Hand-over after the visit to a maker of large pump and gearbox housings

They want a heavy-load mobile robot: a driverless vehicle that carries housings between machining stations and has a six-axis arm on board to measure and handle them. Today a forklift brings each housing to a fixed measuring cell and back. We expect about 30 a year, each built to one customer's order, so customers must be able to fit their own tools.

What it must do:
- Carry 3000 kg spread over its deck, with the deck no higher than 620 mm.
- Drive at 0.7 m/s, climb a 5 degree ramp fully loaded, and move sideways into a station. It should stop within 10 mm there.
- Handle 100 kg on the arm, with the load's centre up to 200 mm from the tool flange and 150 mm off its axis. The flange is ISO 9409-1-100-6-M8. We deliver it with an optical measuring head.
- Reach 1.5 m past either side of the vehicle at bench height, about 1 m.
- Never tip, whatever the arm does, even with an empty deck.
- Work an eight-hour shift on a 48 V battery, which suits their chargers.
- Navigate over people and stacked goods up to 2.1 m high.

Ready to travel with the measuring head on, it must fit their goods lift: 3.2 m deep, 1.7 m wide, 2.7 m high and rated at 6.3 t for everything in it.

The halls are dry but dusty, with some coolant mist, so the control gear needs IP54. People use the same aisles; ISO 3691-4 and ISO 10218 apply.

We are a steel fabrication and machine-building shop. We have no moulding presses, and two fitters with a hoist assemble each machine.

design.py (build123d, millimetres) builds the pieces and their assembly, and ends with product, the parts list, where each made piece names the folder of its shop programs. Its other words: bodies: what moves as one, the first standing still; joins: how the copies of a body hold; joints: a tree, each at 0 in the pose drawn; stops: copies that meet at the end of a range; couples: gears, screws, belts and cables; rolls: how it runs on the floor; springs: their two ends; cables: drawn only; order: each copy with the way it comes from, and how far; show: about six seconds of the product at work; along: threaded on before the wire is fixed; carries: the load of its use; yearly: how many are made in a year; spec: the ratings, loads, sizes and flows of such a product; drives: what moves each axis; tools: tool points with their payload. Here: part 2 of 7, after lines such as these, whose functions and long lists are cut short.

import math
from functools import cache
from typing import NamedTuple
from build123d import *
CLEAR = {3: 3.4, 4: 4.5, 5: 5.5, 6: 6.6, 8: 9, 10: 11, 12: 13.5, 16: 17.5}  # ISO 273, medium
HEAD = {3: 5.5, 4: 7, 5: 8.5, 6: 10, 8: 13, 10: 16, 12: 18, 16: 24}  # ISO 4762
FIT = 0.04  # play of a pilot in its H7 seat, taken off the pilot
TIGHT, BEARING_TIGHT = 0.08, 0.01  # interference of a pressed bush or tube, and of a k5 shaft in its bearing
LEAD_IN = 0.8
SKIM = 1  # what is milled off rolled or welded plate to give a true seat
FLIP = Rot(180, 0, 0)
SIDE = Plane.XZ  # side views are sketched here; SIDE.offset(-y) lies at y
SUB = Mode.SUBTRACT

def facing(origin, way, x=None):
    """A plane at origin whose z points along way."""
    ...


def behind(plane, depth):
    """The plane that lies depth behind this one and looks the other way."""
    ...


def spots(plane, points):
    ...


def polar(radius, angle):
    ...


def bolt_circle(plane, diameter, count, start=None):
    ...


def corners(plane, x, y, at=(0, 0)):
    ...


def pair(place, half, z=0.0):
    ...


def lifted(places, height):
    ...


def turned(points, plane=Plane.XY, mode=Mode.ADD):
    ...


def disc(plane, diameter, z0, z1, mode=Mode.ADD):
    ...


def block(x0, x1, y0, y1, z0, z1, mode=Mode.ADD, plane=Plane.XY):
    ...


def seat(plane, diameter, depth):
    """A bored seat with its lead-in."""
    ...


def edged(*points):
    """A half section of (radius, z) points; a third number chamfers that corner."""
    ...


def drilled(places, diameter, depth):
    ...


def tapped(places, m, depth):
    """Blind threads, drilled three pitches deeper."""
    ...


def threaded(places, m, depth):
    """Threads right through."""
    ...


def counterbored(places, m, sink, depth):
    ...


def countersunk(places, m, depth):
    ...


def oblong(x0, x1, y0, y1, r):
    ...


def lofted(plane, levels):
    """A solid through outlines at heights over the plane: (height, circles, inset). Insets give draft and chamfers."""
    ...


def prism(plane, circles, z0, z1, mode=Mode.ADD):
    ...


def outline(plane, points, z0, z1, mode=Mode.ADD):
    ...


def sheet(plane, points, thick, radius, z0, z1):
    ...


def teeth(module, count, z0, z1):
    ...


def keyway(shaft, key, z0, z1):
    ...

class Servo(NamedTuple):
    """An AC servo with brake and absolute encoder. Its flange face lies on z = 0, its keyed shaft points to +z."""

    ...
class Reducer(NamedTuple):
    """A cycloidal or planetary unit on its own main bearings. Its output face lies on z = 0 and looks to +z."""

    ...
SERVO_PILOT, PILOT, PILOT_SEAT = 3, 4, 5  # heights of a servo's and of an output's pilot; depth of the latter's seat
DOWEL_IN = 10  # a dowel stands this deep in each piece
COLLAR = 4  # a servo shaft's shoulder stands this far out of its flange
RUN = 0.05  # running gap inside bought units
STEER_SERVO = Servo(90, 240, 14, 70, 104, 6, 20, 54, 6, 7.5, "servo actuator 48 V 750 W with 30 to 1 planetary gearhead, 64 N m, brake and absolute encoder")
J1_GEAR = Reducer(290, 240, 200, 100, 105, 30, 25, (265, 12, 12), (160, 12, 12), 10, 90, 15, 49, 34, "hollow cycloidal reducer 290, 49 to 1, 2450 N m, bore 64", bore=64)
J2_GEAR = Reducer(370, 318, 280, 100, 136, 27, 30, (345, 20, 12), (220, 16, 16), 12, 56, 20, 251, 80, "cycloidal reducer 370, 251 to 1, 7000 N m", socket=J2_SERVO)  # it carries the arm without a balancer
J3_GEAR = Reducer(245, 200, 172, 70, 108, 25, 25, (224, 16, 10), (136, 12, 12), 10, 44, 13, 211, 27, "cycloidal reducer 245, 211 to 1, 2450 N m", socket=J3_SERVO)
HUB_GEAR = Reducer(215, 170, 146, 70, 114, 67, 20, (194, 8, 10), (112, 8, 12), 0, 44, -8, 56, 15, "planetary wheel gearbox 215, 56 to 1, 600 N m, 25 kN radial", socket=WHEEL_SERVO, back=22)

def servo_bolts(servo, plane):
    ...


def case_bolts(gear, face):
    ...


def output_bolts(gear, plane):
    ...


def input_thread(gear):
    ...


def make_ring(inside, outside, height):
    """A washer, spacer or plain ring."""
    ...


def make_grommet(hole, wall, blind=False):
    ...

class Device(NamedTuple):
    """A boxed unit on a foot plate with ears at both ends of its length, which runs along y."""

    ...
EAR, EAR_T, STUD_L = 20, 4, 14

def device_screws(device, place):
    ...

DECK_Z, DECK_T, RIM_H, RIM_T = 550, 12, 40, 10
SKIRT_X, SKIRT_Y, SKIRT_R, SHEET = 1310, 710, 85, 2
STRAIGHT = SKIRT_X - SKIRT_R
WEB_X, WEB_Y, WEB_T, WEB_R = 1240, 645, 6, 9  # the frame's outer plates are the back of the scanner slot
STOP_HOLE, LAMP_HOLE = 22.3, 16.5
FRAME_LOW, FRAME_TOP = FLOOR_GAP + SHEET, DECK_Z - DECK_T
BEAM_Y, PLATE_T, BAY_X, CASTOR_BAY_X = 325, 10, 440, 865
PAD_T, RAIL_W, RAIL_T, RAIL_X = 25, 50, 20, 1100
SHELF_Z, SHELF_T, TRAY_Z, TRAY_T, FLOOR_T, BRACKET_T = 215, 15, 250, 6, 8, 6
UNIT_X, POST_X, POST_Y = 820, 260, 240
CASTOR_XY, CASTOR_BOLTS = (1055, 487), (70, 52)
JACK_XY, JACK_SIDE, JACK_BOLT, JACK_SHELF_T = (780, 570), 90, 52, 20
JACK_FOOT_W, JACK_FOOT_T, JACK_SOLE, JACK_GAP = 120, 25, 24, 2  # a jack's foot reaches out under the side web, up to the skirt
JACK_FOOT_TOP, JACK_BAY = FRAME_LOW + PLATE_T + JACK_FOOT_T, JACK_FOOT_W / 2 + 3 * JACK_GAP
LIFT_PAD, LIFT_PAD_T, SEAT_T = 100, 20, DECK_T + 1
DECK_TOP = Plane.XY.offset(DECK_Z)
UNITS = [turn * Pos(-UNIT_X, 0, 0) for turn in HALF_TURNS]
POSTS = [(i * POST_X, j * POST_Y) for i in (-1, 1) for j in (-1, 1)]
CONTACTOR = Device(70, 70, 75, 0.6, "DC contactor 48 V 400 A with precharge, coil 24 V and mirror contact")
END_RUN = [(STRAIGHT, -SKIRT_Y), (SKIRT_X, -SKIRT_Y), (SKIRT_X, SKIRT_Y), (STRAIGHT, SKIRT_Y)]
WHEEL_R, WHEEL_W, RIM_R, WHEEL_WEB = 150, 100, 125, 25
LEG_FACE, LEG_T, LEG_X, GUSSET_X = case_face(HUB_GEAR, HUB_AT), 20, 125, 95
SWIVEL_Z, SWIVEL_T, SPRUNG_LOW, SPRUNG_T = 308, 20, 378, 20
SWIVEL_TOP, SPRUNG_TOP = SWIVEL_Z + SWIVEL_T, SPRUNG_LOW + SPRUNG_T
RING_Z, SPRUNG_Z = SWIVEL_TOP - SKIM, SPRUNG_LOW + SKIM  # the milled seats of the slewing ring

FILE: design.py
STEER_MODULE, STEER_TEETH, STEER_PINION_TEETH, STEER_FACE = 3, 120, 18, (RING_Z + 8, RING_Z + 38)
STEER_CENTRES = STEER_MODULE * (STEER_TEETH + STEER_PINION_TEETH) / 2
STEER_AT, STEER_SEAT = Plane((STEER_CENTRES, 0, SWIVEL_Z + SKIM), (0, 1, 0), (0, 0, 1)), 124
SLEW_BORE, SLEW_RACE, SLEW_RIM, SLEW_SINK = 200, 272, 344, 24
INNER_BOLTS = bolt_circle(Plane.XY.offset(RING_Z), 232, 6, 0)
INNER_DOWELS = spots(Plane.XY.offset(RING_Z), [polar(116, a) for a in (-30, -150)])
TOOLING_HOLES = spots(Plane.XY.offset(SWIVEL_TOP), [(140, -75), (140, 75)])
OUTER_BOLTS = bolt_circle(Plane.XY.offset(SPRUNG_Z), 316, 8)
STEER_RANGE, STOP_PIN_R, STOP_PIN, STOP_PIN_L = 120, 264, 20, 60
HARD_STOP = STEER_RANGE + 3 + 2 * math.degrees(math.asin(STOP_PIN / 2 / STOP_PIN_R))
STOP_PINS = [Pos(*polar(STOP_PIN_R, way * HARD_STOP), SPRUNG_TOP) for way in (-1, 1)]
LIMITS = [Pos(*polar(STOP_PIN_R, way * STEER_RANGE), SPRUNG_TOP) for way in (-1, 1)]
HOIST_THREADS = corners(Plane.XY.offset(SPRUNG_TOP), 140, 260)  # for the eyes by which a drive unit is handled
LIMIT_IN = SPRUNG_TOP - SWIVEL_Z - STOP_PIN_L - 2.5  # a limit switch ends 2.5 over the striker
LEAD_SLOT = 42  # half the width of the way for the motors' cables
# The foot or crest of a 5 degree ramp moves a wheel by 22. The guides are 180 long, so that the pull at the floor does not jam them.
TRAVEL, POST_D, POST_HEAD, POST_PLAY = 30, 40, 52, 0.25  # a pressed bush closes in by 0.06
POST_FLANGE, POST_FLANGE_T, POST_PCD, POST_SPIGOT, POST_SPIGOT_L = 88, 16, 70, 30, 8
BUSH_D, BUSH_L, BUSH_LIP, BUSH_RIM = 48, 36, 4, 54
GUIDE_L, GUIDE_D, GUIDE_FLANGE, GUIDE_FLANGE_T, GUIDE_PCD = 180, 60, 98, 12, 80
SPRING_SEAT, SEAT_DEEP = 135, 2
POST_TOP, POST_STEP, POST_LOW = FRAME_TOP - PAD_T + SEAT_DEEP, SPRUNG_Z + BUSH_LIP + TRAVEL, SPRUNG_Z - GUIDE_L - BUSH_LIP - TRAVEL
POST_SEATS = [UNITS[0] * Pos(x, y, POST_TOP) * FLIP for x, y in POSTS]
# The empty frame keeps 11.7 kN on its castors, which hold 5.7 kN m sideways; a stop on the wheels' brakes (7.5 kN) asks 4.2.
SPRING_LOW = SPRUNG_TOP - SEAT_DEEP
SPRING_WIRE, SPRING_D, SPRING_FITTED, SPRING_FREE, SPRING_COILS = 10, SPRING_SEAT - 2, POST_TOP - SPRING_LOW, 207, 3.5
WASHER_T = 5

WHEEL_HUB = edged((0, WHEEL_WEB), (RIM_R - FIT / 2, WHEEL_WEB, 2), (RIM_R - FIT / 2, WHEEL_WEB - WHEEL_W, 2), (RIM_R - 12, WHEEL_WEB - WHEEL_W, 1.5), (RIM_R - 12, 0, 3), (HUB_GEAR.pilot / 2, 0, LEAD_IN), (HUB_GEAR.pilot / 2, PILOT_SEAT), (20, PILOT_SEAT), (20, WHEEL_WEB))[1:]
POST = edged(
    (0, POST_LOW), ((POST_D - POST_PLAY) / 2, POST_LOW, 1), ((POST_D - POST_PLAY) / 2, POST_STEP, 0.6), (POST_HEAD / 2, POST_STEP, 0.5), (POST_HEAD / 2, POST_TOP - POST_FLANGE_T, 0.8),
    (POST_FLANGE / 2, POST_TOP - POST_FLANGE_T, 1), (POST_FLANGE / 2, POST_TOP, 0.5), ((POST_SPIGOT - FIT) / 2, POST_TOP), ((POST_SPIGOT - FIT) / 2, POST_TOP + POST_SPIGOT_L, LEAD_IN), (0, POST_TOP + POST_SPIGOT_L),
)
POST_BOLTS, POST_THREAD = bolt_circle(behind(Plane.XY, POST_FLANGE_T - POST_TOP), POST_PCD, 4), 28
BUSH = edged((POST_D / 2, -BUSH_L, 0.5), ((BUSH_D + TIGHT) / 2, -BUSH_L, LEAD_IN), ((BUSH_D + TIGHT) / 2, 0), (BUSH_RIM / 2, 0), (BUSH_RIM / 2, BUSH_LIP, 0.5), (POST_D / 2, BUSH_LIP, LEAD_IN))
GUIDE_TUBE = edged((BUSH_D / 2, -GUIDE_L, LEAD_IN), (GUIDE_D / 2, -GUIDE_L, 1), (GUIDE_D / 2, -GUIDE_FLANGE_T, 1.5), (GUIDE_FLANGE / 2, -GUIDE_FLANGE_T, 1), (GUIDE_FLANGE / 2, 0, 1), (BUSH_D / 2, 0, LEAD_IN))
GUIDE_TUBES, GUIDE_BOLTS = spots(Plane.XY.offset(SPRUNG_Z), POSTS), bolt_circle(behind(Plane.XY, GUIDE_FLANGE_T), GUIDE_PCD, 4)


def make_wheel_hub():
    with BuildPart() as hub:
        turned(WHEEL_HUB)
        drilled(output_bolts(HUB_GEAR, Plane.XY.offset(WHEEL_WEB)), CLEAR[HUB_GEAR.bolts[2]], WHEEL_WEB)
    return hub.part


def make_tyre():
    with BuildPart() as tyre:
        turned(edged((RIM_R, WHEEL_WEB), (WHEEL_R, WHEEL_WEB, 6), (WHEEL_R, WHEEL_WEB - WHEEL_W, 6), (RIM_R, WHEEL_WEB - WHEEL_W)))
    return tyre.part


def swivel_blank():
    with BuildPart() as plate:
        top = Plane.XY.offset(SWIVEL_TOP)
        prism(Plane.XY, [(-110, -90, 45), (60, -100, 45), (STOP_PIN_R - 16, -38, 30), (STOP_PIN_R + 4, 0, 20), (STOP_PIN_R - 16, 38, 30), (110, 130, 30), (-115, 130, 30)], SWIVEL_Z, SWIVEL_TOP)
        prism(Plane.XY, oblong(-LEAD_SLOT, LEAD_SLOT, 30, 112, 14), SWIVEL_Z, SWIVEL_TOP, SUB)
        threaded(lifted(INNER_BOLTS, SKIM), 12, SWIVEL_T)
        drilled(lifted(INNER_DOWELS, SKIM) + TOOLING_HOLES, 8, SWIVEL_T)
        drilled(spots(top, [(STOP_PIN_R, 0)]), STOP_PIN - 0.02, SWIVEL_T)
        drilled(spots(top, [(STEER_CENTRES, 0)]), STEER_SERVO.pilot, SWIVEL_T)
        threaded(servo_bolts(STEER_SERVO, behind(STEER_AT, SKIM)), STEER_SERVO.m, SWIVEL_T)
    return plate.part


def make_swivel_plate():
    """The seats of ring and motor are milled after welding."""
    with BuildPart() as plate:
        add(swivel_blank())
        disc(Plane.XY, SLEW_RACE + 2, RING_Z, SWIVEL_TOP, SUB)
        disc(STEER_AT, STEER_SEAT, -SKIM, 0, SUB)
        seat(behind(STEER_AT, 0), STEER_SERVO.pilot, SWIVEL_T)
    return plate.part


def make_wheel_leg():
    with BuildPart() as leg:
        top, face = SWIVEL_Z - WHEEL_R, LEG_FACE
        prism(face, oblong(-LEG_X, LEG_X, -112, top + 100, 90), -LEG_T, 0)
        block(-LEG_X, LEG_X, top, top + 100, -LEG_T, 0, SUB, face)
        prism(face, oblong(-LEAD_SLOT, LEAD_SLOT, top - 42, top + 30, 14), -LEG_T, 0, SUB)
        seat(face, HUB_GEAR.body, LEG_T)
        threaded(case_bolts(HUB_GEAR, face), HUB_GEAR.case[2], LEG_T)
    return leg.part


def make_leg_gusset():
    with BuildPart() as gusset:
        y = LEG_FACE.origin.Y + LEG_T
        outline(Plane.YZ, [(y, SWIVEL_Z - 95), (y + 12, SWIVEL_Z - 95), (y + 62, SWIVEL_Z - 12), (y + 62, SWIVEL_Z), (y, SWIVEL_Z)], -PLATE_T / 2, PLATE_T / 2)
    return gusset.part


def race(side):
    r, z = SLEW_RACE / 2 + side * RUN, RING_Z + 26
    return [(r, z - 9), (r + 9, z), (r, z + 9)]


def make_slewing_inner():
    with BuildPart() as ring:
        r, top = SLEW_RACE / 2 - RUN, SPRUNG_Z - 4
        turned([(SLEW_BORE / 2, RING_Z), (r, RING_Z), *race(-1), (r, top), (SLEW_BORE / 2, top)])
        counterbored(lifted(INNER_BOLTS, top - RING_Z), 12, SLEW_SINK, top - RING_Z)
        drilled(lifted(INNER_DOWELS, DOWEL_IN + 2), 8, DOWEL_IN + 2)
    return ring.part


def make_slewing_outer():
    with BuildPart() as ring:
        r, low = SLEW_RACE / 2 + RUN, STEER_FACE[0]
        teeth(STEER_MODULE, STEER_TEETH, *STEER_FACE)
        disc(Plane.XY, SLEW_RIM, low, SPRUNG_Z)
        turned([(0, low), (r, low), *race(1), (r, SPRUNG_Z), (0, SPRUNG_Z)], mode=SUB)
        threaded(OUTER_BOLTS, 12, 28)
    return ring.part


def sprung_blank():
    with BuildPart() as plate:
        top, reach = Plane.XY.offset(SPRUNG_TOP), SPRING_SEAT / 2 + 4
        prism(Plane.XY, oblong(-POST_X - reach, POST_X + reach, -POST_Y - reach, POST_Y + reach, reach), SPRUNG_LOW, SPRUNG_TOP)
        for way in (-1, 1):
            prism(Plane.XY, oblong(*sorted((way * 205, way * 400)), -135, 135, 60), SPRUNG_LOW, SPRUNG_TOP, SUB)
        drilled([top.location], SLEW_BORE, SPRUNG_T)
        drilled(lifted(OUTER_BOLTS, SPRUNG_T - SKIM), CLEAR[12], SPRUNG_T)
        drilled(spots(top, POSTS), BUSH_RIM + 2, SPRUNG_T)
        threaded([tube * bolt * Pos(0, 0, SKIM - GUIDE_FLANGE_T) for tube in GUIDE_TUBES for bolt in GUIDE_BOLTS], 8, SPRUNG_T)
        drilled(STOP_PINS, STOP_PIN - 0.02, SPRUNG_T)
        threaded(LIMITS, 12, SPRUNG_T)  # M12 x 1
        threaded(HOIST_THREADS, 10, SPRUNG_T)
    return plate.part


def make_sprung_plate():
    """The seats of the ring and the four guide tubes are milled in one clamping."""
    with BuildPart() as plate:
        add(sprung_blank())
        disc(Plane.XY, SLEW_RIM + 4, SPRUNG_LOW, SPRUNG_Z, SUB)
        drilled(GUIDE_TUBES, GUIDE_FLANGE + 4, SKIM)
        drilled(spots(Plane.XY.offset(SPRUNG_TOP), POSTS), SPRING_SEAT, SEAT_DEEP)
    return plate.part


def make_guide_post():
    with BuildPart() as post:
        turned(POST)
        drilled(POST_BOLTS, CLEAR[10], POST_FLANGE_T)
        tapped([Pos(0, 0, POST_LOW) * FLIP], 12, POST_THREAD)
    return post.part


def make_guide_tube():
    """Its screws are tightened once it is on its post, which lines up the four guides."""
    with BuildPart() as tube:
        turned(GUIDE_TUBE)
        drilled(GUIDE_BOLTS, CLEAR[8], GUIDE_FLANGE_T)
    return tube.part


def make_guide_bush():
    with BuildPart() as bush:
        turned(BUSH)
    return bush.part


def make_stop_washer():
    return make_ring(CLEAR[12], BUSH_RIM, WASHER_T)


def make_wheel_spring():
    return make_ring(SPRING_D - 2 * SPRING_WIRE, SPRING_D, SPRING_FITTED)


def make_limit_switch():
    with BuildPart() as switch:
        turned([(0, -LIMIT_IN), (6, -LIMIT_IN), (6, 0), (9, 0), (9, 4), (6, 4), (6, 30), (0, 30)])
    return switch.part

class Pinion(NamedTuple):
    """A pinion on a servo's shaft, in the servo's coordinates: it stands on the collar, and its teeth run from z0 to z1."""

    servo: Servo
    module: float
    count: int
    z0: float
    z1: float
    hub: float

    @property
    def blank(self):
        r, tip = self.servo.shaft / 2, self.module * (self.count + 2) / 2
        return edged((r, COLLAR, LEAD_IN), (self.hub / 2, COLLAR, 0.5), (self.hub / 2, self.z0), (tip, self.z0), (tip, self.z1), (r, self.z1, 0.5))


STEER_PINION = Pinion(STEER_SERVO, STEER_MODULE, STEER_PINION_TEETH, *(z - STEER_AT.origin.Z for z in STEER_FACE), 36)


def make_pinion(pinion):
    with BuildPart() as gear:
        teeth(pinion.module, pinion.count, pinion.z0, pinion.z1)
        disc(Plane.XY, pinion.hub, COLLAR, pinion.z0)
        turned([(r + 1 if r > pinion.hub / 2 else r, z) for r, z in pinion.blank], mode=Mode.INTERSECT)
        keyway(pinion.servo.shaft, pinion.servo.key, 0, pinion.z1)
    return gear.part


def make_steering_pinion():
    return make_pinion(STEER_PINION)


# ---------------------------------------------------------------- castors

CASTOR_R, CASTOR_TRAIL, CASTOR_PLATE, CASTOR_HALF = 80, 45, 12, 76
CASTORS = [Pos(i * CASTOR_XY[0], j * CASTOR_XY[1], 0) for i in (-1, 1) for j in (-1, 1)]
CASTOR_AXLE = facing((CASTOR_TRAIL, 0, CASTOR_R), (0, 1, 0))
CASTOR_SCREWS = corners(behind(Plane.XY, CASTOR_PLATE - SHELF_Z), *CASTOR_BOLTS)


def castor_race(gap):
    low = SHELF_Z - CASTOR_PLATE
    return [(0, low - 18 - gap), (44 + gap, low - 18 - gap), (44 + gap, low - 8 + gap), (36 + gap, low - 8 + gap), (36 + gap, low), (0, low)]


def make_castor_plate():
    with BuildPart() as plate:
        prism(Plane.XY, oblong(-88, 88, -70, 70, 14), SHELF_Z - CASTOR_PLATE, SHELF_Z)
        turned(castor_race(0))
        drilled(CASTOR_SCREWS, CLEAR[12], CASTOR_PLATE)
    return plate.part


def make_castor_fork():
    with BuildPart() as fork:
        low = SHELF_Z - CASTOR_PLATE
        disc(Plane.XY, 116, low - 32, low - 1)
        prism(SIDE, [(CASTOR_TRAIL, CASTOR_R, 30), (38, low - 34, 10), (-38, low - 34, 10)], -9, 9)
        turned(castor_race(RUN), mode=SUB)
        disc(CASTOR_AXLE, 30 + 2 * RUN, -9, 9, SUB)
    return fork.part


def make_castor_wheels():
    with BuildPart() as wheels:
        half = [(15, 9 + RUN), (28, 9 + RUN), (28, 11), (CASTOR_R - 3, 11), (CASTOR_R, 14), (CASTOR_R, CASTOR_HALF - 3), (CASTOR_R - 3, CASTOR_HALF), (60, CASTOR_HALF), (56, CASTOR_HALF - 8), (0, CASTOR_HALF - 8)]
        turned([(r, -z) for r, z in half[::-1]] + half, CASTOR_AXLE)
    return wheels.part


# ---------------------------------------------------------------- jacks

# The arm may leave its folded pose only once all four jacks are at their working stroke. The wheels then hang on their stop washers, clear of the floor,
# and the whole 26.5 kN stand on soles 1388 by 1560 apart: 18.4 kN m sideways. With 100 kg in the worst pose, and the rotor's 750 kg m2 at J2,
# the factor against tipping is 2.7 at rest, 1.8 on the brake of J2, 2.3 at the torque to which its drive is held, and 1.6 at that drive's peak.
JACK_LOW, JACK_TOP, JACK_FLANGE_T, JACK_STROKE, JACK_RAM, JACK_THREAD = JACK_FOOT_TOP + 3, 505, 16, 105, 70, 24
JACK_WORK = FRAME_LOW + TRAVEL + 8
JACK_TOE = SKIRT_Y - SHEET - JACK_GAP - JACK_XY[1]
JACKS = [Pos(i * JACK_XY[0], j * JACK_XY[1], 0) * Rot(0, 0, 90 * (1 - j)) for i in (-1, 1) for j in (-1, 1)]
JACK_SCREWS = corners(behind(Plane.XY, JACK_FLANGE_T - SHELF_Z), JACK_BOLT, JACK_BOLT)
JACK_FOOT_THREADS = corners(behind(Plane.XY, -JACK_FOOT_TOP), 21, 21)
JACK_SOCKETS = spots(facing((0, -JACK_SIDE / 2, 465), (0, -1, 0)), [(-14, 0), (0, 0), (14, 0)])
JACK_PISTON = (SHELF_Z + 130, SHELF_Z + 160)


def jack_ram(gap=0, travel=0, mode=Mode.ADD):
    """The square ram with its guide piston; travel lengthens the piston's room in the case."""
    low, top = JACK_PISTON
    for step, z0 in ((gap, JACK_FOOT_TOP), (gap + 4, low - travel)):
        half = JACK_RAM / 2 + step
        prism(Plane.XY, oblong(-half, half, -half, half, 12 + step), z0, top, mode)


def make_jack_case():
    with BuildPart() as case:
        half, flange = JACK_SIDE / 2, JACK_BOLT + 12
        prism(Plane.XY, oblong(-half, half, -half, half, 22), JACK_LOW, JACK_TOP)
        prism(Plane.XY, oblong(-flange, flange, -flange, flange, 12), SHELF_Z - JACK_FLANGE_T, SHELF_Z)
        drilled(JACK_SCREWS, CLEAR[12], JACK_FLANGE_T)
        jack_ram(RUN, JACK_STROKE, SUB)
    return case.part


def make_jack_ram():
    with BuildPart() as ram:
        jack_ram()
        threaded(JACK_FOOT_THREADS, 12, JACK_THREAD)
    return ram.part


def make_jack_foot():
    with BuildPart() as foot:
        prism(Plane.XY, oblong(-JACK_FOOT_W / 2, JACK_FOOT_W / 2, -JACK_SIDE / 2 - 5, JACK_TOE, 8), JACK_FOOT_TOP - JACK_FOOT_T, JACK_FOOT_TOP)
        countersunk(lifted(JACK_FOOT_THREADS, JACK_FOOT_T), 12, JACK_FOOT_T)
    return foot.part


def make_jack_sole():
    with BuildPart() as sole:
        prism(Plane.XY, oblong(8 - JACK_FOOT_W / 2, JACK_FOOT_W / 2 - 8, JACK_TOE - JACK_SOLE, JACK_TOE, 4), FRAME_LOW, FRAME_LOW + PLATE_T)
    return sole.part


# ---------------------------------------------------------------- cabinet

CAB_FRONT, CAB_TOP = 620, 1560
CAB_MID, CAB_IN = (CAB_FRONT + SKIRT_X) / 2, SKIRT_R - SHEET
CAB_X0, CAB_Y, CAB_EAVE = CAB_FRONT + SKIRT_R, SKIRT_Y - SKIRT_R, CAB_TOP - SKIRT_R  # where the flats end
DOOR_Y, DOOR_Z, DOOR_T, DOOR_GAP = (38, 545), (847, 1398), 3, 2
HINGE_XY, HINGE_Z, HINGE_T = (SKIRT_X - 20, DOOR_Y[1] + 25), (DOOR_Z[0] + 70, DOOR_Z[1] - 70), 8
LATCH_Y, LATCH_Z, STRIP_Y = 82, 1121, 56
PANEL_Y, PANEL_Z, PANEL_T, PANEL_RIM = (-475, -191), (1090, 1393), 8, 20
DOOR_IN, DOOR_OUT = SKIRT_X - SHEET, SKIRT_X - SHEET + DOOR_T
REBATE, DOOR_LIP, DOOR_SEAL_T, DOOR_RIM = 3, 8, 4.5, (45, 20)  # each door shuts on a foam seal in a rebate, and squeezes it by a third
STRIP_IN = DOOR_IN - REBATE - SHEET
STOP_SIDE = [facing((CAB_MID, side * SKIRT_Y, 815), (0, side, 0)).location for side in (-1, 1)]
STOP_REAR = [facing((SKIRT_X, y, 718), (1, 0, 0), (0, 1, 0)).location for y in (-553, 553)]
ANTENNAS = [Pos(CAB_MID, y, CAB_TOP) for y in (-550, 550)]
SWITCH_WALL = facing((CAB_MID, SKIRT_Y, 1020), (0, 1, 0))
MAIN_SWITCH_AT, RESET_AT, KEY_AT, MODE_AT, TOW_AT, INLET_AT = spots(SWITCH_WALL, [(0, 0), (-130, 0), (130, 0), (-130, -100), (130, -100), (0, -190)])
INLET, INLET_SCREWS = (45, 22), pair(FLIP, 55)  # half the cut-out of the charge socket
MAIN_SWITCH_SCREWS = corners(Plane.XY, 34, 34)
SILL_T, TUBE, TUBE_T, TUBE_EDGE = 10, 40, 3, 5
POST_XS, FRAME_Y, ROOF_IN = (CAB_X0 + TUBE / 2, STRAIGHT - TUBE / 2), CAB_Y - TUBE / 2, CAB_TOP - SHEET
CABINET_Y, CABINET_DOWEL = (WEB_Y + SKIRT_Y) / 2, 10  # between frame and side skirt, where a driver reaches up from below
CABINET_SCREWS = spots(behind(Plane.XY, -FRAME_TOP), [(x, side * CABINET_Y) for x in (760, 1040, 1160) for side in (-1, 1)])
CABINET_DOWELS = spots(DECK_TOP, [(880, side * CABINET_Y) for side in (-1, 1)])
MAST, MAST_T, MAST_EDGE, MAST_TOP, MAST_PLATE, MAST_BOLT = 200, 4, 10, 2275, 12, 64
MAST_AT = Pos(CAB_MID, 0, CAB_TOP)  # it is set on a bead of sealant
MAST_WAY, MAST_LEAD, MAST_LANES = 60, 6, (0, 12)  # the lidar's lead, and the camera's
CARRIER_Z, CARRIER_SCREWS, CARRIER_T = (870, 1380), (-530, 80, 530), 10  # a straight driver reaches all six through the doors
HANGER_Y, HANGER = 300, 10
SILL_STUD = Pos(SKIRT_X - 35, 0, DECK_Z + SILL_T)
DOOR_STUDS = [facing((DOOR_IN, side * 460, 980), (-1, 0, 0)).location for side in (-1, 1)]
# The cabinet is IP54. Two filter fans blow in low on its far side and keep it under slight pressure; the air leaves by two filters high in its front.
FAN, FAN_T, FILTER, FILTER_CUT, FILTER_OUT, FILTER_IN, LOUVRE = 120, 38, 204, 177, 10, 24, 7
FANS = [facing((CAB_MID + x, SKIRT_Y, 680), (0, 1, 0)) for x in (-120, 120)]
OUTLETS = [facing((CAB_FRONT, y, 1330), (-1, 0, 0), (0, 1, 0)) for y in (-420, 420)]
FILTER_SCREWS = corners(behind(Plane.XY, 0), 60, (FILTER + FILTER_CUT) / 4)
BALL = Plane((0, 0, 0), (1, -1, 0), (1, 1, 1))  # a ball corner is pressed along its diagonal


def mitred_roll(plane, length):
    """A quarter roll about the plane's z, from its x to its y, that runs back by length; at y it reaches one radius further, to meet the roll that crosses it."""
    with BuildPart() as roll:
        disc(Plane.XY, 2 * CAB_IN, -length, CAB_IN + 10)
        block(0, SKIRT_R, 0, SKIRT_R, -length, CAB_IN + 10, Mode.INTERSECT)
        split(bisect_by=Plane((0, 0, 0), (1, 0, 0), (0, -1, 1)), keep=Keep.BOTTOM)
    add(plane.location * Solid.thicken(roll.faces().filter_by(GeomType.CYLINDER)[0], SHEET))


def square(side, r):
    return oblong(-side / 2, side / 2, -side / 2, side / 2, r)


def filter_opening(plane):
    prism(plane, square(FILTER_CUT, 3), -SHEET, 0, SUB)
    drilled([plane.location * screw * FLIP for screw in FILTER_SCREWS], CLEAR[4], SHEET)


def make_cabinet_front():
    with BuildPart() as wall:
        block(CAB_FRONT, CAB_FRONT + SHEET, 0, CAB_Y, DECK_Z, ROOF_IN)
        mitred_roll(Plane((CAB_X0, CAB_Y, CAB_EAVE), (0, 1, 0), (0, 0, 1)), CAB_EAVE - DECK_Z)
        filter_opening(OUTLETS[1])
        mirror(about=Plane.XZ)
    return wall.part


def cabinet_side():
    with BuildPart() as wall:
        block(CAB_X0, STRAIGHT, SKIRT_Y - SHEET, SKIRT_Y, DECK_Z, CAB_EAVE)
        with BuildPart(mode=Mode.PRIVATE) as roll:
            mitred_roll(Plane((CAB_X0, -CAB_Y, CAB_EAVE), (0, -1, 0), (-1, 0, 0)), STRAIGHT - CAB_X0)
        add(roll.part.mirror(Plane.XZ))
        drilled(STOP_SIDE[1:], STOP_HOLE, SHEET)
    return wall.part


def make_cabinet_near_side():
    with BuildPart() as wall:
        add(cabinet_side().mirror(Plane.XZ))
    return wall.part


def make_cabinet_far_side():
    with BuildPart() as wall:
        add(cabinet_side())
        for plane in FANS:
            filter_opening(plane)
        drilled([MAIN_SWITCH_AT, RESET_AT, KEY_AT, MODE_AT, TOW_AT], STOP_HOLE, SHEET)
        prism(Plane(INLET_AT), oblong(-INLET[0], INLET[0], -INLET[1], INLET[1], 3), -SHEET, 0, SUB)
        drilled([INLET_AT * screw * FLIP for screw in INLET_SCREWS], CLEAR[5], SHEET)
        drilled([MAIN_SWITCH_AT * screw for screw in MAIN_SWITCH_SCREWS], CLEAR[5], SHEET)
    return wall.part


def make_cabinet_rear():
    with BuildPart() as wall:
        sheet(Plane.XY, END_RUN, SHEET, CAB_IN, DECK_Z, CAB_EAVE)
        for side in (-1, 1):
            prism(Plane.YZ, door_opening(side, 0), DOOR_IN, SKIRT_X, SUB)
        drilled(STOP_REAR, STOP_HOLE, SHEET)
    return wall.part


def make_cabinet_roof():
    with BuildPart() as roof:
        sheet(SIDE, [(SKIRT_X, CAB_EAVE), (SKIRT_X, CAB_TOP), (CAB_FRONT, CAB_TOP)], SHEET, CAB_IN, -CAB_Y, CAB_Y)
        drilled(ANTENNAS, LAMP_HOLE, SHEET)
        drilled(corners(Plane(MAST_AT), MAST_BOLT, MAST_BOLT), CLEAR[8], SHEET)
        drilled([MAST_AT], MAST_WAY + 10, SHEET)
    return roof.part


def make_ball_corner():
    with BuildPart() as corner:
        inside = Solid.make_sphere(CAB_IN, angle1=0, angle3=90).transform_shape(BALL.forward_transform).faces().filter_by(GeomType.SPHERE)[0]
        add(Solid.extrude(inside, (0, 0, 4 * SHEET)))  # trimmed along the stroke, which leaves a vee for the weld
        Sphere(SKIRT_R, rotation=(0, 90, 0), mode=Mode.INTERSECT)
    return corner.part


def make_cabinet_sill():
    with BuildPart() as sill:
        prism(Plane.XY, oblong(CAB_FRONT + SHEET, DOOR_IN, SHEET - SKIRT_Y, SKIRT_Y - SHEET, CAB_IN), DECK_Z, DECK_Z + SILL_T)
        prism(Plane.XY, oblong(CAB_X0 - 10, SKIRT_X - 55, TUBE / 2 + 8 - FRAME_Y, FRAME_Y - TUBE / 2 - 8, 10), DECK_Z, DECK_Z + SILL_T, SUB)
        threaded(lifted(CABINET_SCREWS, -DECK_T), 10, SILL_T)
        drilled(lifted(CABINET_DOWELS, SILL_T), CABINET_DOWEL + 0.5, SILL_T)
    return sill.part


def square_tube(length, side=TUBE, wall=TUBE_T, edge=TUBE_EDGE):
    half = side / 2
    prism(Plane.XY, oblong(-half, half, -half, half, edge), 0, length)
    prism(Plane.XY, oblong(wall - half, half - wall, wall - half, half - wall, edge - wall), 0, length, SUB)


CAB_POST_L, ROOF_RAIL_L, CROSS_L = ROOF_IN - TUBE - DECK_Z - SILL_T, STRAIGHT - CAB_FRONT - SHEET, 2 * FRAME_Y - TUBE
CROSS_SIDE = Plane((TUBE / 2, 0, CROSS_L / 2), (0, 0, 1), (1, 0, 0))  # one wall of a cross tube, from its middle
CARRIER_HOLES = spots(CROSS_SIDE, [(y, 0) for y in CARRIER_SCREWS])
MAST_BEAM_HOLES, MAST_HEAD_WAYS = (spots(CROSS_SIDE.offset(depth), [(-MAST_BOLT, 0), (MAST_BOLT, 0)]) for depth in (0, TUBE_T - TUBE))


def make_cabinet_post():
    with BuildPart() as post:
        square_tube(CAB_POST_L)
    return post.part


def make_roof_rail():
    with BuildPart() as rail:
        square_tube(ROOF_RAIL_L)
    return rail.part


def make_mast_beam():
    with BuildPart() as beam:
        square_tube(CROSS_L)
        drilled(MAST_BEAM_HOLES, CLEAR[8], TUBE_T)
        drilled(MAST_HEAD_WAYS, HEAD[8] + 2, TUBE_T)  # the heads bear on the upper wall, so the tube is not crushed
    return beam.part


def make_plate_carrier():
    with BuildPart() as carrier:
        block(TUBE / 2 - CARRIER_T, TUBE / 2, -TUBE / 2, TUBE / 2, 0, CROSS_L)
        threaded(CARRIER_HOLES, 6, CARRIER_T)
        drilled(pair(CROSS_SIDE.location, HANGER_Y), HANGER, CARRIER_T)
    return carrier.part


def door_opening(side, inset, inner=None):
    """inner: its edge at the post between the doors, if that is not inset like the others."""
    return oblong(*sorted((side * (inner or DOOR_Y[0] + inset), side * (DOOR_Y[1] - inset))), DOOR_Z[0] + inset, DOOR_Z[1] - inset, 4)


def door_surround(x0, x1, inset, inner=None):
    y, z = DOOR_Y[1] + DOOR_RIM[0], DOOR_RIM[1]
    prism(Plane.YZ, oblong(-y, y, DOOR_Z[0] - z, DOOR_Z[1] + z, 6), x0, x1)
    for side in (-1, 1):
        prism(Plane.YZ, door_opening(side, inset, inner), x0, x1, SUB)


def make_door_frame():
    with BuildPart() as frame:
        door_surround(DOOR_IN - REBATE, DOOR_IN, 0)
    return frame.part


def make_door_strip():
    """The back of the rebate; it carries seals and hinges, and the latches' tongues ride behind it."""
    with BuildPart() as strip:
        door_surround(STRIP_IN, STRIP_IN + SHEET, DOOR_LIP, STRIP_Y)
    return strip.part


def make_door_seal():
    with BuildPart() as seal:
        x = DOOR_IN - REBATE
        prism(Plane.YZ, door_opening(1, DOOR_GAP), x, x + DOOR_SEAL_T)
        prism(Plane.YZ, door_opening(1, DOOR_LIP), x, x + DOOR_SEAL_T, SUB)
    return seal.part


PANEL_FACE = Plane((DOOR_OUT, sum(PANEL_Y) / 2, sum(PANEL_Z) / 2), (0, 1, 0), (1, 0, 0))
PANEL_HALF = ((PANEL_Y[1] - PANEL_Y[0]) / 2, (PANEL_Z[1] - PANEL_Z[0]) / 2)
PANEL_SCREWS = corners(behind(PANEL_FACE, 0), PANEL_HALF[0] - 9, PANEL_HALF[1] - 30)
LATCHES = [Plane((DOOR_OUT, side * LATCH_Y, LATCH_Z), (0, -side, 0), (1, 0, 0)) for side in (-1, 1)]  # x points to the door's free edge


def door(side):
    y0, y1 = sorted((side * (DOOR_Y[0] + DOOR_GAP), side * (DOOR_Y[1] - DOOR_GAP)))
    prism(Plane.YZ, oblong(y0, y1, DOOR_Z[0] + DOOR_GAP, DOOR_Z[1] - DOOR_GAP, 3), DOOR_IN, DOOR_OUT)
    drilled([LATCHES[side > 0].location], 16.3, DOOR_T)


def make_left_door():
    with BuildPart() as leaf:
        door(-1)
        w, h = (half - PANEL_RIM for half in PANEL_HALF)
        prism(PANEL_FACE, oblong(-w, w, -h, h, 3), -DOOR_T, 0, SUB)
        drilled(lifted(PANEL_SCREWS, DOOR_T), CLEAR[4], DOOR_T)
    return leaf.part


def make_right_door():
    with BuildPart() as leaf:
        door(1)
    return leaf.part


HINGE_PIN, HINGE_REACH, LUG_REACH = 8, DOOR_IN - HINGE_XY[0], STRIP_IN - HINGE_XY[0]


def make_hinge_lug():
    with BuildPart() as lug:
        prism(Plane.XY, [(0, 0, 12), (LUG_REACH + 5, -14, 5), (LUG_REACH + 5, 14, 5)], -HINGE_T / 2, HINGE_T / 2)
        block(LUG_REACH, 40, -30, 30, -HINGE_T, HINGE_T, SUB)
        drilled([Pos(0, 0, HINGE_T / 2)], HINGE_PIN - 0.02, HINGE_T)
    return lug.part


def make_hinge_arm():
    """A gooseneck, which carries the door's edge clear of the wall."""
    with BuildPart() as arm:
        with BuildSketch(Plane.XY.offset(-HINGE_T / 2)):
            Circle(56)
            Circle(42, mode=SUB)
            Polygon((-60, 7), (-60, -60), (HINGE_REACH, -60), (HINGE_REACH, -20), (0, -20), (0, 7), align=None, mode=Mode.INTERSECT)
            Polygon((HINGE_REACH, -48), (HINGE_REACH - 12, -48), (HINGE_REACH - 12, -85), (HINGE_REACH, -85), align=None)
            Polygon((-48, -7), (0, -7), (0, 7), (-48, 7), align=None)
            Circle(11)
            Circle(HINGE_PIN / 2 + 0.15, mode=SUB)
        extrude(amount=HINGE_T)
    return arm.part


LATCH_IN = DOOR_OUT - STRIP_IN  # from the door's face to the back of the strip
TONGUE, TONGUE_T, TONGUE_RAMP, LATCH_STOP_T = 11, 4.5, 2.5, 10  # half the tongue's width; its ramp is deeper than the seal's squeeze
LATCH_SEAL, LATCH_SQUEEZE = 2, 0.5  # a rubber washer under the handle brakes it and draws the tongue tight


def make_latch_handle():
    with BuildPart() as handle:
        under_side = LATCH_SEAL - LATCH_SQUEEZE
        prism(Plane.XY, oblong(-11, 11, -45, 45, 5), under_side, under_side + 10)
        disc(Plane.XY, 16, -DOOR_T - 0.1, under_side)
        block(-4, 4, -4, 4, -LATCH_IN - 2, -DOOR_T)
        threaded([Pos(0, 0, -LATCH_IN - 2) * FLIP], 5, 12)
    return handle.part


def make_latch_cam():
    with BuildPart() as cam:
        tongue = [(0, 0, TONGUE), (36, 0, TONGUE)]
        add(lofted(Plane.XY, [(-LATCH_IN - TONGUE_T, tongue, 0), (-LATCH_IN - TONGUE_RAMP, tongue, 0), (-LATCH_IN, tongue, 7)]))  # its ramp rides onto the strip
        disc(Plane.XY, 21, -LATCH_IN - TONGUE_RAMP, -DOOR_T - 0.1)
        block(-4, 4, -4, 4, -LATCH_IN - 2.2, 0, SUB)
        drilled([Location()], CLEAR[5], LATCH_IN + TONGUE_T)
    return cam.part


def make_latch_stop():
    """Welded inside the door; the tongue's flanks meet it when shut and a quarter turn later."""
    with BuildPart() as stop:
        outline(Plane.XY, [(23, -TONGUE), (-TONGUE, -TONGUE), (-TONGUE, 23), (-23, 23), (-23, -23), (23, -23)], -LATCH_STOP_T / 2, LATCH_STOP_T / 2)
        disc(Plane.XY, 2 * TONGUE + 3, -LATCH_STOP_T, LATCH_STOP_T, SUB)
    return stop.part


def screen(mode, room=0):
    w, h = (half - 10 + room for half in PANEL_HALF)
    block(-w, w, -0.3 * PANEL_HALF[1] - room, h, PANEL_T - 1, PANEL_T, mode, PANEL_FACE)


def make_operator_panel():
    with BuildPart() as panel:
        w, h = PANEL_HALF
        prism(PANEL_FACE, oblong(-w, w, -h, h, 3), 0, PANEL_T)
        w, h = w - PANEL_RIM - 1, h - PANEL_RIM - 1
        prism(PANEL_FACE, oblong(-w, w, -h, h, 3), -45, 0)
        screen(SUB, 1.5)
        threaded(PANEL_SCREWS, 4, 6)
    return panel.part


def make_screen():
    with BuildPart() as glass:
        screen(Mode.ADD)
    return glass.part


def make_main_switch():
    with BuildPart() as switch:
        prism(Plane.XY, oblong(-60, 60, -70, 70, 6), -SHEET - 100, -SHEET)
        disc(Plane.XY, 22, -15, 0, SUB)
        threaded(lifted(MAIN_SWITCH_SCREWS, -SHEET), 5, 12)
    return switch.part


def make_main_switch_handle():
    with BuildPart() as handle:
        turned(edged((0, -14), (11, -14), (11, 0), (32, 0), (32, 14, 2), (0, 14)))
        prism(Plane.XY, oblong(-9, 9, -42, 42, 6), 14, 36)
        disc(facing((0, 30, 25), (1, 0, 0)), 9, -9, 9, SUB)  # for the padlock
    return handle.part


def make_panel_button(keyed=False):
    with BuildPart() as button:
        turned(edged((0, -14), (11, -14), (11, 0), (15, 0), (15, 10, 1), (11, 10), (11, 13, 1), (0, 13)))
        if keyed:
            prism(Plane.XY, oblong(-1.5, 1.5, -10, 10, 1), 13, 34)
    return button.part


def make_fan():
    with BuildPart() as fan:
        prism(Plane.XY, oblong(-FAN / 2, FAN / 2, -FAN / 2, FAN / 2, 6), -FAN_T, 0)
        turned([(24, 0), (57, 0), (57, -FAN_T), (24, -FAN_T)], mode=SUB)
        for k in range(7):
            block(20, 58, -1, 1, -13, 13, plane=Plane(Rot(0, 0, k * 360 / 7) * Pos(0, 0, -FAN_T / 2) * Rot(40, 0, 0)))
        for r in (31, 39, 47):  # finger guard
            turned([(r, -FAN_T), (r + 2, -FAN_T), (r + 2, 2 - FAN_T), (r, 2 - FAN_T)])
        for angle in (45, 135):
            block(-58, 58, -1, 1, -FAN_T, 2 - FAN_T, plane=Plane(Rot(0, 0, angle)))
    return fan.part


def make_filter_grille(fan=False):
    """Its louvres shed drips, and swing out to change the mat."""
    room, back = FILTER_CUT - 9, FILTER_OUT - LOUVRE
    with BuildPart() as grille:
        prism(Plane.XY, square(FILTER, 6), 0, FILTER_OUT)
        prism(Plane.XY, square(FILTER_CUT - 1, 4), -FILTER_IN, 0)
        prism(Plane.XY, square(room, 3), 3 - FILTER_IN, back, SUB)
        prism(Plane.XY, square(FAN - 6, FAN / 2 - 4) if fan else square(room - 12, 6), -FILTER_IN, 0, SUB)
        for y in range(-78, 72, 11):
            outline(Plane.YZ, [(y, back), (y + LOUVRE, back), (y + 2 * LOUVRE, FILTER_OUT), (y + LOUVRE, FILTER_OUT)], 4 - room / 2, room / 2 - 4, SUB)
        threaded(FILTER_SCREWS, 4, 8)
    return grille.part


def make_filter_mat():
    with BuildPart() as mat:
        prism(Plane.XY, square(FILTER_CUT - 9, 3), -12, FILTER_OUT - LOUVRE)
    return mat.part


def make_charge_socket():
    w, h = (half - 0.5 for half in INLET)
    with BuildPart() as socket:
        prism(Plane.XY, oblong(-w - 19, w + 19, -h - 8, h + 8, 6), 0, 10)
        prism(Plane.XY, oblong(-w - 2, w + 2, -h - 4, h + 4, 6), 10, 22)
        prism(Plane.XY, oblong(-w, w, -h, h, 3), -55, 0)
        threaded(INLET_SCREWS, 5, 9)
    return socket.part


# ---------------------------------------------------------------- electrics in the cabinet

PLATE_HALF, PLATE_Z, MOUNT_T = 560, (635, 1445), 6
MOUNT = Plane((POST_XS[0] + TUBE / 2 + MOUNT_T, 0, 0), (0, 1, 0), (1, 0, 0))
MOUNT_SCREWS = spots(MOUNT, [(y, z) for z in CARRIER_Z for y in CARRIER_SCREWS])
MOUNT_HANGERS = pair(MOUNT.location * Pos(0, CARRIER_Z[1]), HANGER_Y)
INVERTER = Device(440, 320, 240, 48, "inverter 48 V DC to 400 V three-phase, 18 kVA, 30 kVA for 5 s, isolated, with breakers, insulation monitor and fan", 6)
BIG_DRIVE = Device(100, 250, 200, 4.5, "servo drive 400 V 5.5 kW, 17 A, 42 A peak, DC link terminals, EtherCAT, safe torque off, safe brake output, safely limited position, speed and torque over FSoE")
J2_DRIVE = Device(100, 250, 230, 5.5, "servo drive 400 V 7.5 kW, 24 A, 48 A peak, DC link terminals, EtherCAT, safe torque off, safe brake output, safely limited position, speed and torque over FSoE")
SMALL_DRIVE = Device(60, 200, 170, 1.8, "servo drive 400 V 1 kW, 3.5 A, 11 A peak, DC link terminals, EtherCAT, safe torque off, safe brake output, safely limited position and speed over FSoE")
BRAKING_UNIT = Device(80, 170, 200, 4, "braking unit for a 400 V DC link: chopper on at 750 V, caged resistor 40 ohm, 500 W, 14 kW for 2 s, with thermal switch")
MOTION = Device(160, 200, 70, 2.2, "robot motion controller 24 V 40 W, EtherCAT")
COMPUTER = Device(150, 170, 60, 1.8, "navigation computer 24 V 60 W with inertial sensor, CAN and Wi-Fi")
SAFETY = Device(110, 260, 110, 1.6, "modular safety controller 24 V, PL e, FSoE master, with pulsed inputs, four 8k2 edge inputs, monitored reset and force-guided relay outputs")
CONVERTER = Device(100, 160, 60, 1.2, "DC converter 48 V to 24 V 25 A, fused outputs, with an input for an outside 24 V supply")
SWITCH = Device(45, 100, 90, 0.4, "Ethernet switch 24 V, 8 ports")
FUSE = Device(90, 160, 50, 1.2, "fuse holder 58 V with one 400 A, two 200 A and one 20 A fuse and a minus bar")
JUNCTION = Device(40, 90, 45, 0.3, "junction box 400 V 45 A with keyed plugs for four motors, six brakes and the tool", 4)
EARTH = Device(20, 120, 15, 0.2, "earth bar, brass, eight terminals", 4)
TRUNK_AT, EARTH_AT, INVERTER_AT, MAIN_CONTACTOR_AT, FUSE_AT, BRAKING_UNIT_AT = spots(MOUNT, [(0, 1010), (500, 1000), (-280, 870), (30, 740), (180, 745), (135, 995)])
MOTION_AT, COMPUTER_AT, SAFETY_AT, CONVERTER_AT, SWITCH_AT = spots(MOUNT, [(240, 1230), (430, 1230), (370, 930), (490, 745), (260, 1000)])
BIG_DRIVES_AT, SMALL_DRIVES_AT = spots(MOUNT, [(y, 1215) for y in (-440, -320, -200)]), spots(MOUNT, [(y, 1230) for y in (-90, 0, 90)])
AXIS_DRIVES = [*zip((BIG_DRIVE, J2_DRIVE, BIG_DRIVE), BIG_DRIVES_AT), *((SMALL_DRIVE, place) for place in SMALL_DRIVES_AT)]  # J1 to J6
MOUNTED = [
    (JUNCTION, TRUNK_AT), (EARTH, EARTH_AT), (INVERTER, INVERTER_AT), (CONTACTOR, MAIN_CONTACTOR_AT), (FUSE, FUSE_AT), (MOTION, MOTION_AT), (COMPUTER, COMPUTER_AT), (SAFETY, SAFETY_AT),
    (CONVERTER, CONVERTER_AT), (SWITCH, SWITCH_AT), (BRAKING_UNIT, BRAKING_UNIT_AT), *AXIS_DRIVES,
]
BOARD_T, BOARD_EDGE, PLUG_H = 2, 5, 10
BRAKE_BOARD, BRAKE_SOCKET, BRAKE_BUTTONS = (140, 60), (-36, -20), [(18 * k - 45, 12) for k in range(6)]


def board_holes(size, z=0.0):
    return corners(Plane.XY.offset(z), size[0] / 2 - BOARD_EDGE, size[1] / 2 - BOARD_EDGE)


def make_brake_board():
    with BuildPart() as board:
        block(-BRAKE_BOARD[0] / 2, BRAKE_BOARD[0] / 2, -BRAKE_BOARD[1] / 2, BRAKE_BOARD[1] / 2, 0, BOARD_T)
        drilled(board_holes(BRAKE_BOARD, BOARD_T), 3.2, BOARD_T)
    return board.part


def make_mounting_plate():
    with BuildPart() as plate:
        prism(MOUNT, oblong(-PLATE_HALF, PLATE_HALF, *PLATE_Z, 8), -MOUNT_T, 0)
        drilled(MOUNT_SCREWS, CLEAR[6], MOUNT_T)
        drilled(MOUNT_HANGERS, HANGER + 0.5, MOUNT_T)  # it hangs on two dowels while its screws go in
        for m in (4, 5, 6):
            threaded([screw for device, place in MOUNTED if device.m == m for screw in lifted(device_screws(device, place), -EAR_T)], m, MOUNT_T)
    return plate.part


# ---------------------------------------------------------------- mast

MAST_L = MAST_TOP - CAB_TOP
HOOD_LOW, HOOD_KNEE, HOOD_TOP, HOOD_HALF, HOOD_R, HOOD_RAKE = MAST_L - 20, 752, 835, 88, 12, 15
HOOD_SCREWS = [place for side in (-1, 1) for place in spots(facing((0, side * MAST / 2, MAST_L - 15), (0, side, 0)), [(-70, 0), (70, 0)])]
SPACER_H, SHELF_PLATE, LIDAR_BODY, LIDAR_H, LIDAR_HEAD, LIDAR_TOP = 25, 4, 84, 84, 78, 890
LIDAR_Z = MAST_L + SPACER_H + SHELF_PLATE
LIDAR_SCREWS = corners(behind(Plane.XY, -LIDAR_Z), 30, 30)
CAMERA_AT = Plane((MAST / 2, 0, 632), (0, 1, 0), (1, 0, 0))
CAMERA_L = 46
CAMERA_SCREWS = spots(CAMERA_AT, [(-13, 24), (13, -24)])


def make_mast():
    with BuildPart() as mast:
        square_tube(MAST_L, MAST, MAST_T, MAST_EDGE)
        threaded(HOOD_SCREWS + CAMERA_SCREWS, 4, MAST_T)
        drilled([CAMERA_AT.location], 14, MAST_T)
    return mast.part


def make_mast_plate():
    with BuildPart() as plate:
        half = MAST / 2 - MAST_T
        prism(Plane.XY, oblong(-half, half, -half, half, MAST_EDGE - MAST_T), 0, MAST_PLATE)
        threaded(corners(Plane.XY.offset(MAST_PLATE), MAST_BOLT, MAST_BOLT), 8, MAST_PLATE)
        drilled([Pos(0, 0, MAST_PLATE)], MAST_WAY, MAST_PLATE)
    return plate.part


def make_gland(lanes):
    """It closes a mast plate round the leads."""
    with BuildPart() as gland:
        add(make_grommet(MAST_WAY, MAST_PLATE, blind=True))
        drilled([Pos(x, 0, 2) for x in lanes], MAST_LEAD, 3)
    return gland.part


def make_mast_hood():
    with BuildPart() as hood:
        y, x = MAST / 2 + SHEET, MAST / 2
        run = [(y, HOOD_LOW), (y, HOOD_KNEE), (HOOD_HALF, HOOD_TOP), (-HOOD_HALF, HOOD_TOP), (-y, HOOD_KNEE), (-y, HOOD_LOW)]
        sheet(Plane.YZ, run, SHEET, [4, HOOD_R, HOOD_R, 4], -x, x)
        outline(SIDE, [(-x, HOOD_KNEE + 6), (HOOD_RAKE - x, HOOD_TOP - 16), (HOOD_RAKE - x, HOOD_TOP), (-x, HOOD_TOP)], -y, y, SUB)
        for side in (-1, 1):
            slope = facing((0, side * (y + HOOD_HALF) / 2, (HOOD_KNEE + HOOD_TOP) / 2), (0, side * (HOOD_TOP - HOOD_KNEE), y - HOOD_HALF))
            for k in range(-2, 3):
                prism(slope, [(35 * k - 5 + 5 * end, side * (16 * end + 4), 4) for end in (-1, 1)], -SHEET - 1, 1, SUB)
        drilled([Pos(0, 0, HOOD_TOP)], LIDAR_HEAD + 4, SHEET)
        drilled(lifted(HOOD_SCREWS, SHEET), CLEAR[4], SHEET)
    return hood.part

def make_lidar_shelf():
    with BuildPart() as shelf:
        half = MAST / 2 - 12
        prism(Plane.XY, oblong(-half, half, -half, half, 8), LIDAR_Z - SHELF_PLATE, LIDAR_Z)
        drilled(corners(Plane.XY.offset(LIDAR_Z), MAST_BOLT, MAST_BOLT), CLEAR[8], SHELF_PLATE)
        drilled(lifted(LIDAR_SCREWS, SHELF_PLATE), CLEAR[5], SHELF_PLATE)
        drilled([Pos(66, 0, LIDAR_Z)], 24, SHELF_PLATE)
    return shelf.part


def make_lidar_body():
    with BuildPart() as body:
        half = LIDAR_BODY / 2
        prism(Plane.XY, oblong(-half, half, -half, half, 10), LIDAR_Z, LIDAR_Z + LIDAR_H)
        disc(facing((half, 0, LIDAR_Z + 42), (1, 0, 0)), 16, 0, 14)
        threaded(LIDAR_SCREWS, 5, 10)
    return body.part


def make_lidar_head():
    with BuildPart() as head:
        turned(edged((0, LIDAR_Z + LIDAR_H), (LIDAR_HEAD / 2, LIDAR_Z + LIDAR_H), (LIDAR_HEAD / 2, LIDAR_TOP, 5), (0, LIDAR_TOP)))
    return head.part


def camera_window(mode):
    prism(CAMERA_AT, oblong(-12, 16, -16, 12, 3), CAMERA_L - 2, CAMERA_L, mode)


def make_camera():
    with BuildPart() as camera:
        prism(CAMERA_AT, oblong(-23, 23, -33, 33, 8), 0, CAMERA_L)
        disc(facing(CAMERA_AT.from_local_coords((0, -33, 14)), (0, 0, -1)), 16, 0, 24)
        counterbored(lifted(CAMERA_SCREWS, CAMERA_L), 4, CAMERA_L - 35, CAMERA_L)
        camera_window(SUB)
    return camera.part


def make_camera_window():
    with BuildPart() as window:
        camera_window(Mode.ADD)
    return window.part


# ---------------------------------------------------------------- arm: axes and links

J1_X = -900
J2_OUT, J2_UP = 175, 495
LOWER_ARM, LEAN = 1095, 27.6  # the lower arm's length, and its rise over the deck as it leans back
J4_UP, FOREARM = 175, 1270
FLANGE_DOWN, FLANGE_T = 88, 14
LINK_Y = 132  # the face of both hubs of the lower arm

BACK = 90 - LEAN
J2_RANGE, J3_RANGE = (BACK - 90, BACK + 135), (-170 - BACK, 72 - BACK)
OVERRUN = 2  # J1 to J3 meet their buffers this many degrees beyond their ranges

FOOT = Pos(J1_X, 0, FRAME_TOP + SEAT_T)  # the turret has the same origin
SHOULDER = FOOT * Pos(-J2_OUT, 0, J2_UP)
LOWER = SHOULDER * Rot(0, -LEAN, 0)
ELBOW = Pos((LOWER * Pos(LOWER_ARM, 0, 0)).position)
WRIST = ELBOW * Pos(-FOREARM, 0, J4_UP)


class Wheel(NamedTuple):
    """A spur gear on a reducer's hollow input. Its recess lies on the input's end at z = 0, and its teeth run from z0 to z1."""

    gear: Reducer
    module: float
    count: int
    z0: float
    z1: float
    hub: float

    @property
    def blank(self):
        bore, pilot, tip = self.gear.bore / 2, self.gear.hub / 2, self.module * (self.count + 2) / 2
        neck = [(self.hub / 2, -PILOT, 0.5), (self.hub / 2, self.z0)] * (self.z0 > -PILOT)
        return edged((bore, 0), (pilot, 0), (pilot, -PILOT, LEAD_IN), *neck, (tip, self.z0), (tip, self.z1), (bore, self.z1, 0.5))

    @property
    def screws(self):
        return bolt_circle(Plane.XY.offset(self.z1), (self.gear.hub + self.gear.bore) / 2, 6)


def make_wheel(wheel):
    with BuildPart() as gear:
        teeth(wheel.module, wheel.count, wheel.z0, wheel.z1)
        disc(Plane.XY, wheel.hub, -PILOT, wheel.z1)
        turned([(r + 1 if r > wheel.hub / 2 else r, z) for r, z in wheel.blank], mode=Mode.INTERSECT)
        drilled(wheel.screws, CLEAR[input_thread(wheel.gear)], wheel.z1)
    return gear.part


TRACK_STOCK, SEAL_CONE = 0.15, (1.2, 4)  # what is ground off a seal's track; the rise and length of the cone that opens the lip


def seal_track(diameter, length, track):
    """The free end of a sleeve, at z = -length: hardened, and ground without lead where the lip runs."""
    r = diameter / 2
    return [(r + TRACK_STOCK, track - length), (r, track - length), (r, SEAL_CONE[1] - length), (r - SEAL_CONE[0], -length)]


def sleeve(outside, bore, length, seat_length, track):
    """A tube that guards the cables in a hollow joint: pressed into a wall from z = 0 up, with a collar under it."""
    r, tight = outside / 2, (outside + TIGHT) / 2
    return edged((bore / 2, seat_length, 1), (tight, seat_length, LEAD_IN), (tight, 0), (r + 4, 0), (r + 4, -4, 0.5), (r + TRACK_STOCK, -4), *seal_track(outside, length, track), (bore / 2, -length, 1))


# The safety controller watches J1 to J3 and stops them short of their ranges' ends; the buffers are the last resort, and are renewed after a hit.
# At full speed with 100 kg, J2 and its rotor bring 2.5 kJ, crush the pad by 37 and end at about 190 kN, which is 64 MPa in the lug; J3 brings 0.64 kJ, 83 kN and 81 MPa.
STOP_T, STOP_SEAT = 25, 12  # a stop plate's thickness, and what is left under its screws
STOP_TAIL, STOP_ROOT = 30, 10  # the degrees by which its screws run on past the lug, to hold the struck horn down; the radius at a horn's root


class EndStop(NamedTuple):
    """A plate under some of a reducer's case screws, with two buffered horns for a lug of the lower arm. first, last: where the lug then stands, in the case's own angles."""

    gear: Reducer
    reach: float
    rim: float
    first: float
    last: float
    lug: tuple  # half its length and width
    pad: float  # a buffer's thickness
    back: float  # a horn's width at its root

    @property
    def face(self):
        """From the middle of the lug to the horn."""
        return self.lug[1] + self.pad

    @property
    def angles(self):
        count = self.gear.case[1]
        return [angle for k in range(-count, count) if self.first - STOP_TAIL < (angle := (k + 0.5) * 360 / count) < self.last + STOP_TAIL]

    @property
    def bolts(self):
        return spots(Plane.XY.offset(STOP_T), [polar(self.gear.case[0] / 2, angle) for angle in self.angles])

    @property
    def clamps(self):
        """A hole in each horn holds the plate down while it is counterbored."""
        return [Rot(0, 0, angle) * Pos(self.reach, way * (self.face + self.back / 4), STOP_T) for angle, way in ((self.first, 1), (self.last, -1))]

    @property
    def horns(self):
        """Their faces; z looks at the lug."""
        return [Plane(Rot(0, 0, angle) * facing((self.reach, way * self.face, STOP_T / 2), (0, -way, 0)).location) for angle, way in ((self.first, 1), (self.last, -1))]


J2_STOP = EndStop(J2_GEAR, 238, 190, -LEAN - J2_RANGE[0] + OVERRUN, 360 - LEAN - J2_RANGE[1] - OVERRUN, (45, 30), 50, 85)
J3_STOP = EndStop(J3_GEAR, 156, 124, 180 - LEAN + J3_RANGE[1] + OVERRUN, 540 - LEAN + J3_RANGE[0] - OVERRUN, (28, 22), 30, 44)


def ring_sector(inside, outside, first, last, z0, z1):
    add(Solid.revolve(Face(Wire.make_polygon([(*polar(r, first), z) for r, z in ((inside, z0), (outside, z0), (outside, z1), (inside, z1))])), last - first, Axis.Z))


def make_end_stop(stop):
    with BuildPart() as plate:
        ring_sector(stop.gear.body / 2 + 1, stop.rim, stop.angles[0] - 14, stop.angles[-1] + 14, 0, STOP_T)
        face, heel, tip, root = stop.face, stop.face + stop.back, stop.reach + stop.lug[0], stop.rim - 8
        for angle, way in ((stop.first, 1), (stop.last, -1)):
            horn = [(math.sqrt(root**2 - face**2), face), (tip, face), (tip, face + 0.4 * stop.back), (root - 8, heel), (math.sqrt(root**2 - heel**2), heel)]
            outline(Plane(Rot(0, 0, angle)), [(x, way * y) for x, y in horn[::way]], 0, STOP_T)
        on_rim = plate.edges().filter_by(Axis.Z).filter_by(lambda edge: abs(math.hypot(edge.center().X, edge.center().Y) - stop.rim) < 0.01)
        fillet(on_rim.sort_by_distance(polar(stop.rim, (stop.first + stop.last) / 2))[:4], STOP_ROOT)
        counterbored(stop.bolts, stop.gear.case[2], STOP_T - STOP_SEAT, STOP_T)
        drilled(stop.clamps, CLEAR[6], STOP_T)
    return plate.part


def make_j2_stop():
    return make_end_stop(J2_STOP)


def make_j3_stop():
    return make_end_stop(J3_STOP)


def make_stop_buffer(stop):
    with BuildPart() as buffer:
        block(-stop.lug[0], stop.lug[0], -STOP_T / 2, STOP_T / 2, 0, stop.pad)
    return buffer.part


TRUNK_D, CLAMP_H, CLAMP_SPAN = 18, 26, 29


def make_trunk_clamp():
    with BuildPart() as clamp:
        block(-15, 15, -CLAMP_SPAN / 2 - 12, CLAMP_SPAN / 2 + 12, 0, CLAMP_H)
        drilled([facing((15, side * CLAMP_SPAN / 2, CLAMP_H / 2), (1, 0, 0)).location for side in (-1, 1)], TRUNK_D, 30)
        drilled([Pos(0, 0, CLAMP_H)], CLEAR[6], CLAMP_H)
    return clamp.part


# ---------------------------------------------------------------- foot

FOOT_R, FOOT_RIM, FOOT_TOP, FOOT_WALL, FOOT_WEB = 235, 12, 120, 14, 30
FOOT_CEILING, FOOT_ROOF = FOOT_TOP - FOOT_WEB - 2, FOOT_TOP - 5  # the roof between them carries the arm's whole tilting moment
SCREW_RING = 28  # the width of the milled face under the J1 screws
LUG_R, LUG_W, LUG_H, LUG_ANGLES = 290, 120, 42, (-60, 60, 180)
FOOT_BOLT_R, FOOT_BOLT_Y, FOOT_DOWEL = 263, 27, 12
BOX_X, BOX_Y, BOX_TOP, BOX_PLATE, BOX_LID_Y = 322, 213, 178, 4, 200
BOX_WINDOW, BOX_LID = oblong(-178, 178, 40, 158, 14), oblong(-BOX_LID_Y, BOX_LID_Y, FOOT_RIM + 8, BOX_TOP - 6, 8)
J1_WAY, J1_TUBE = 70, 58
J1_SEAL, J1_SEAL_AT = (J1_TUBE, 80, 10), Plane.XY.offset(FOOT_TOP - PILOT_SEAT)  # keeps the grease out of the cable way
J1_AT = facing((0, 0, FOOT_TOP), (0, 0, -1))
BOX_FACE = Plane((BOX_X, 0, 0), (0, 1, 0), (1, 0, 0))
BOX_FRONT = BOX_FACE.offset(BOX_PLATE)
FOOT_BOLTS = [Rot(0, 0, a) * Pos(FOOT_BOLT_R, side * FOOT_BOLT_Y, LUG_H - 1) for a in LUG_ANGLES for side in (-1, 1)]
FOOT_DOWELS = [Rot(0, 0, a) * Pos(FOOT_BOLT_R, 0, 0) for a in LUG_ANGLES[:2]]
FOOT_SEATS = [Pos(J1_X, 0, FRAME_TOP) * Rot(0, 0, a) for a in LUG_ANGLES]
FOOT_DRAINS = spots(Plane.XY.offset(FOOT_ROOF), [polar(160, side * angle) for side in (-1, 1) for angle in (80, 135)])  # clear of the stop pin's slot
# The turret's finger pushes a pin to the end of its slot, so J1 turns a full 180 degrees either way and no further
FINGER_R, FINGER_W, FINGER_SEAT, FINGER_ANGLES = 200, 48, 20, (135, 165, 195, 225)
FINGER_AT = facing((0, 0, FOOT_TOP + J1_GEAR.nose), (0, 0, -1))
FINGER_BOLTS = spots(FINGER_AT.offset(STOP_T), [polar(J1_GEAR.case[0] / 2, angle) for angle in FINGER_ANGLES])
J1_PAD, J1_PAD_REACH, J1_PAD_LEAD = (44, 50), 174, 29  # a buffer's length and thickness; its middle along the finger; the angle from finger to pin as they touch
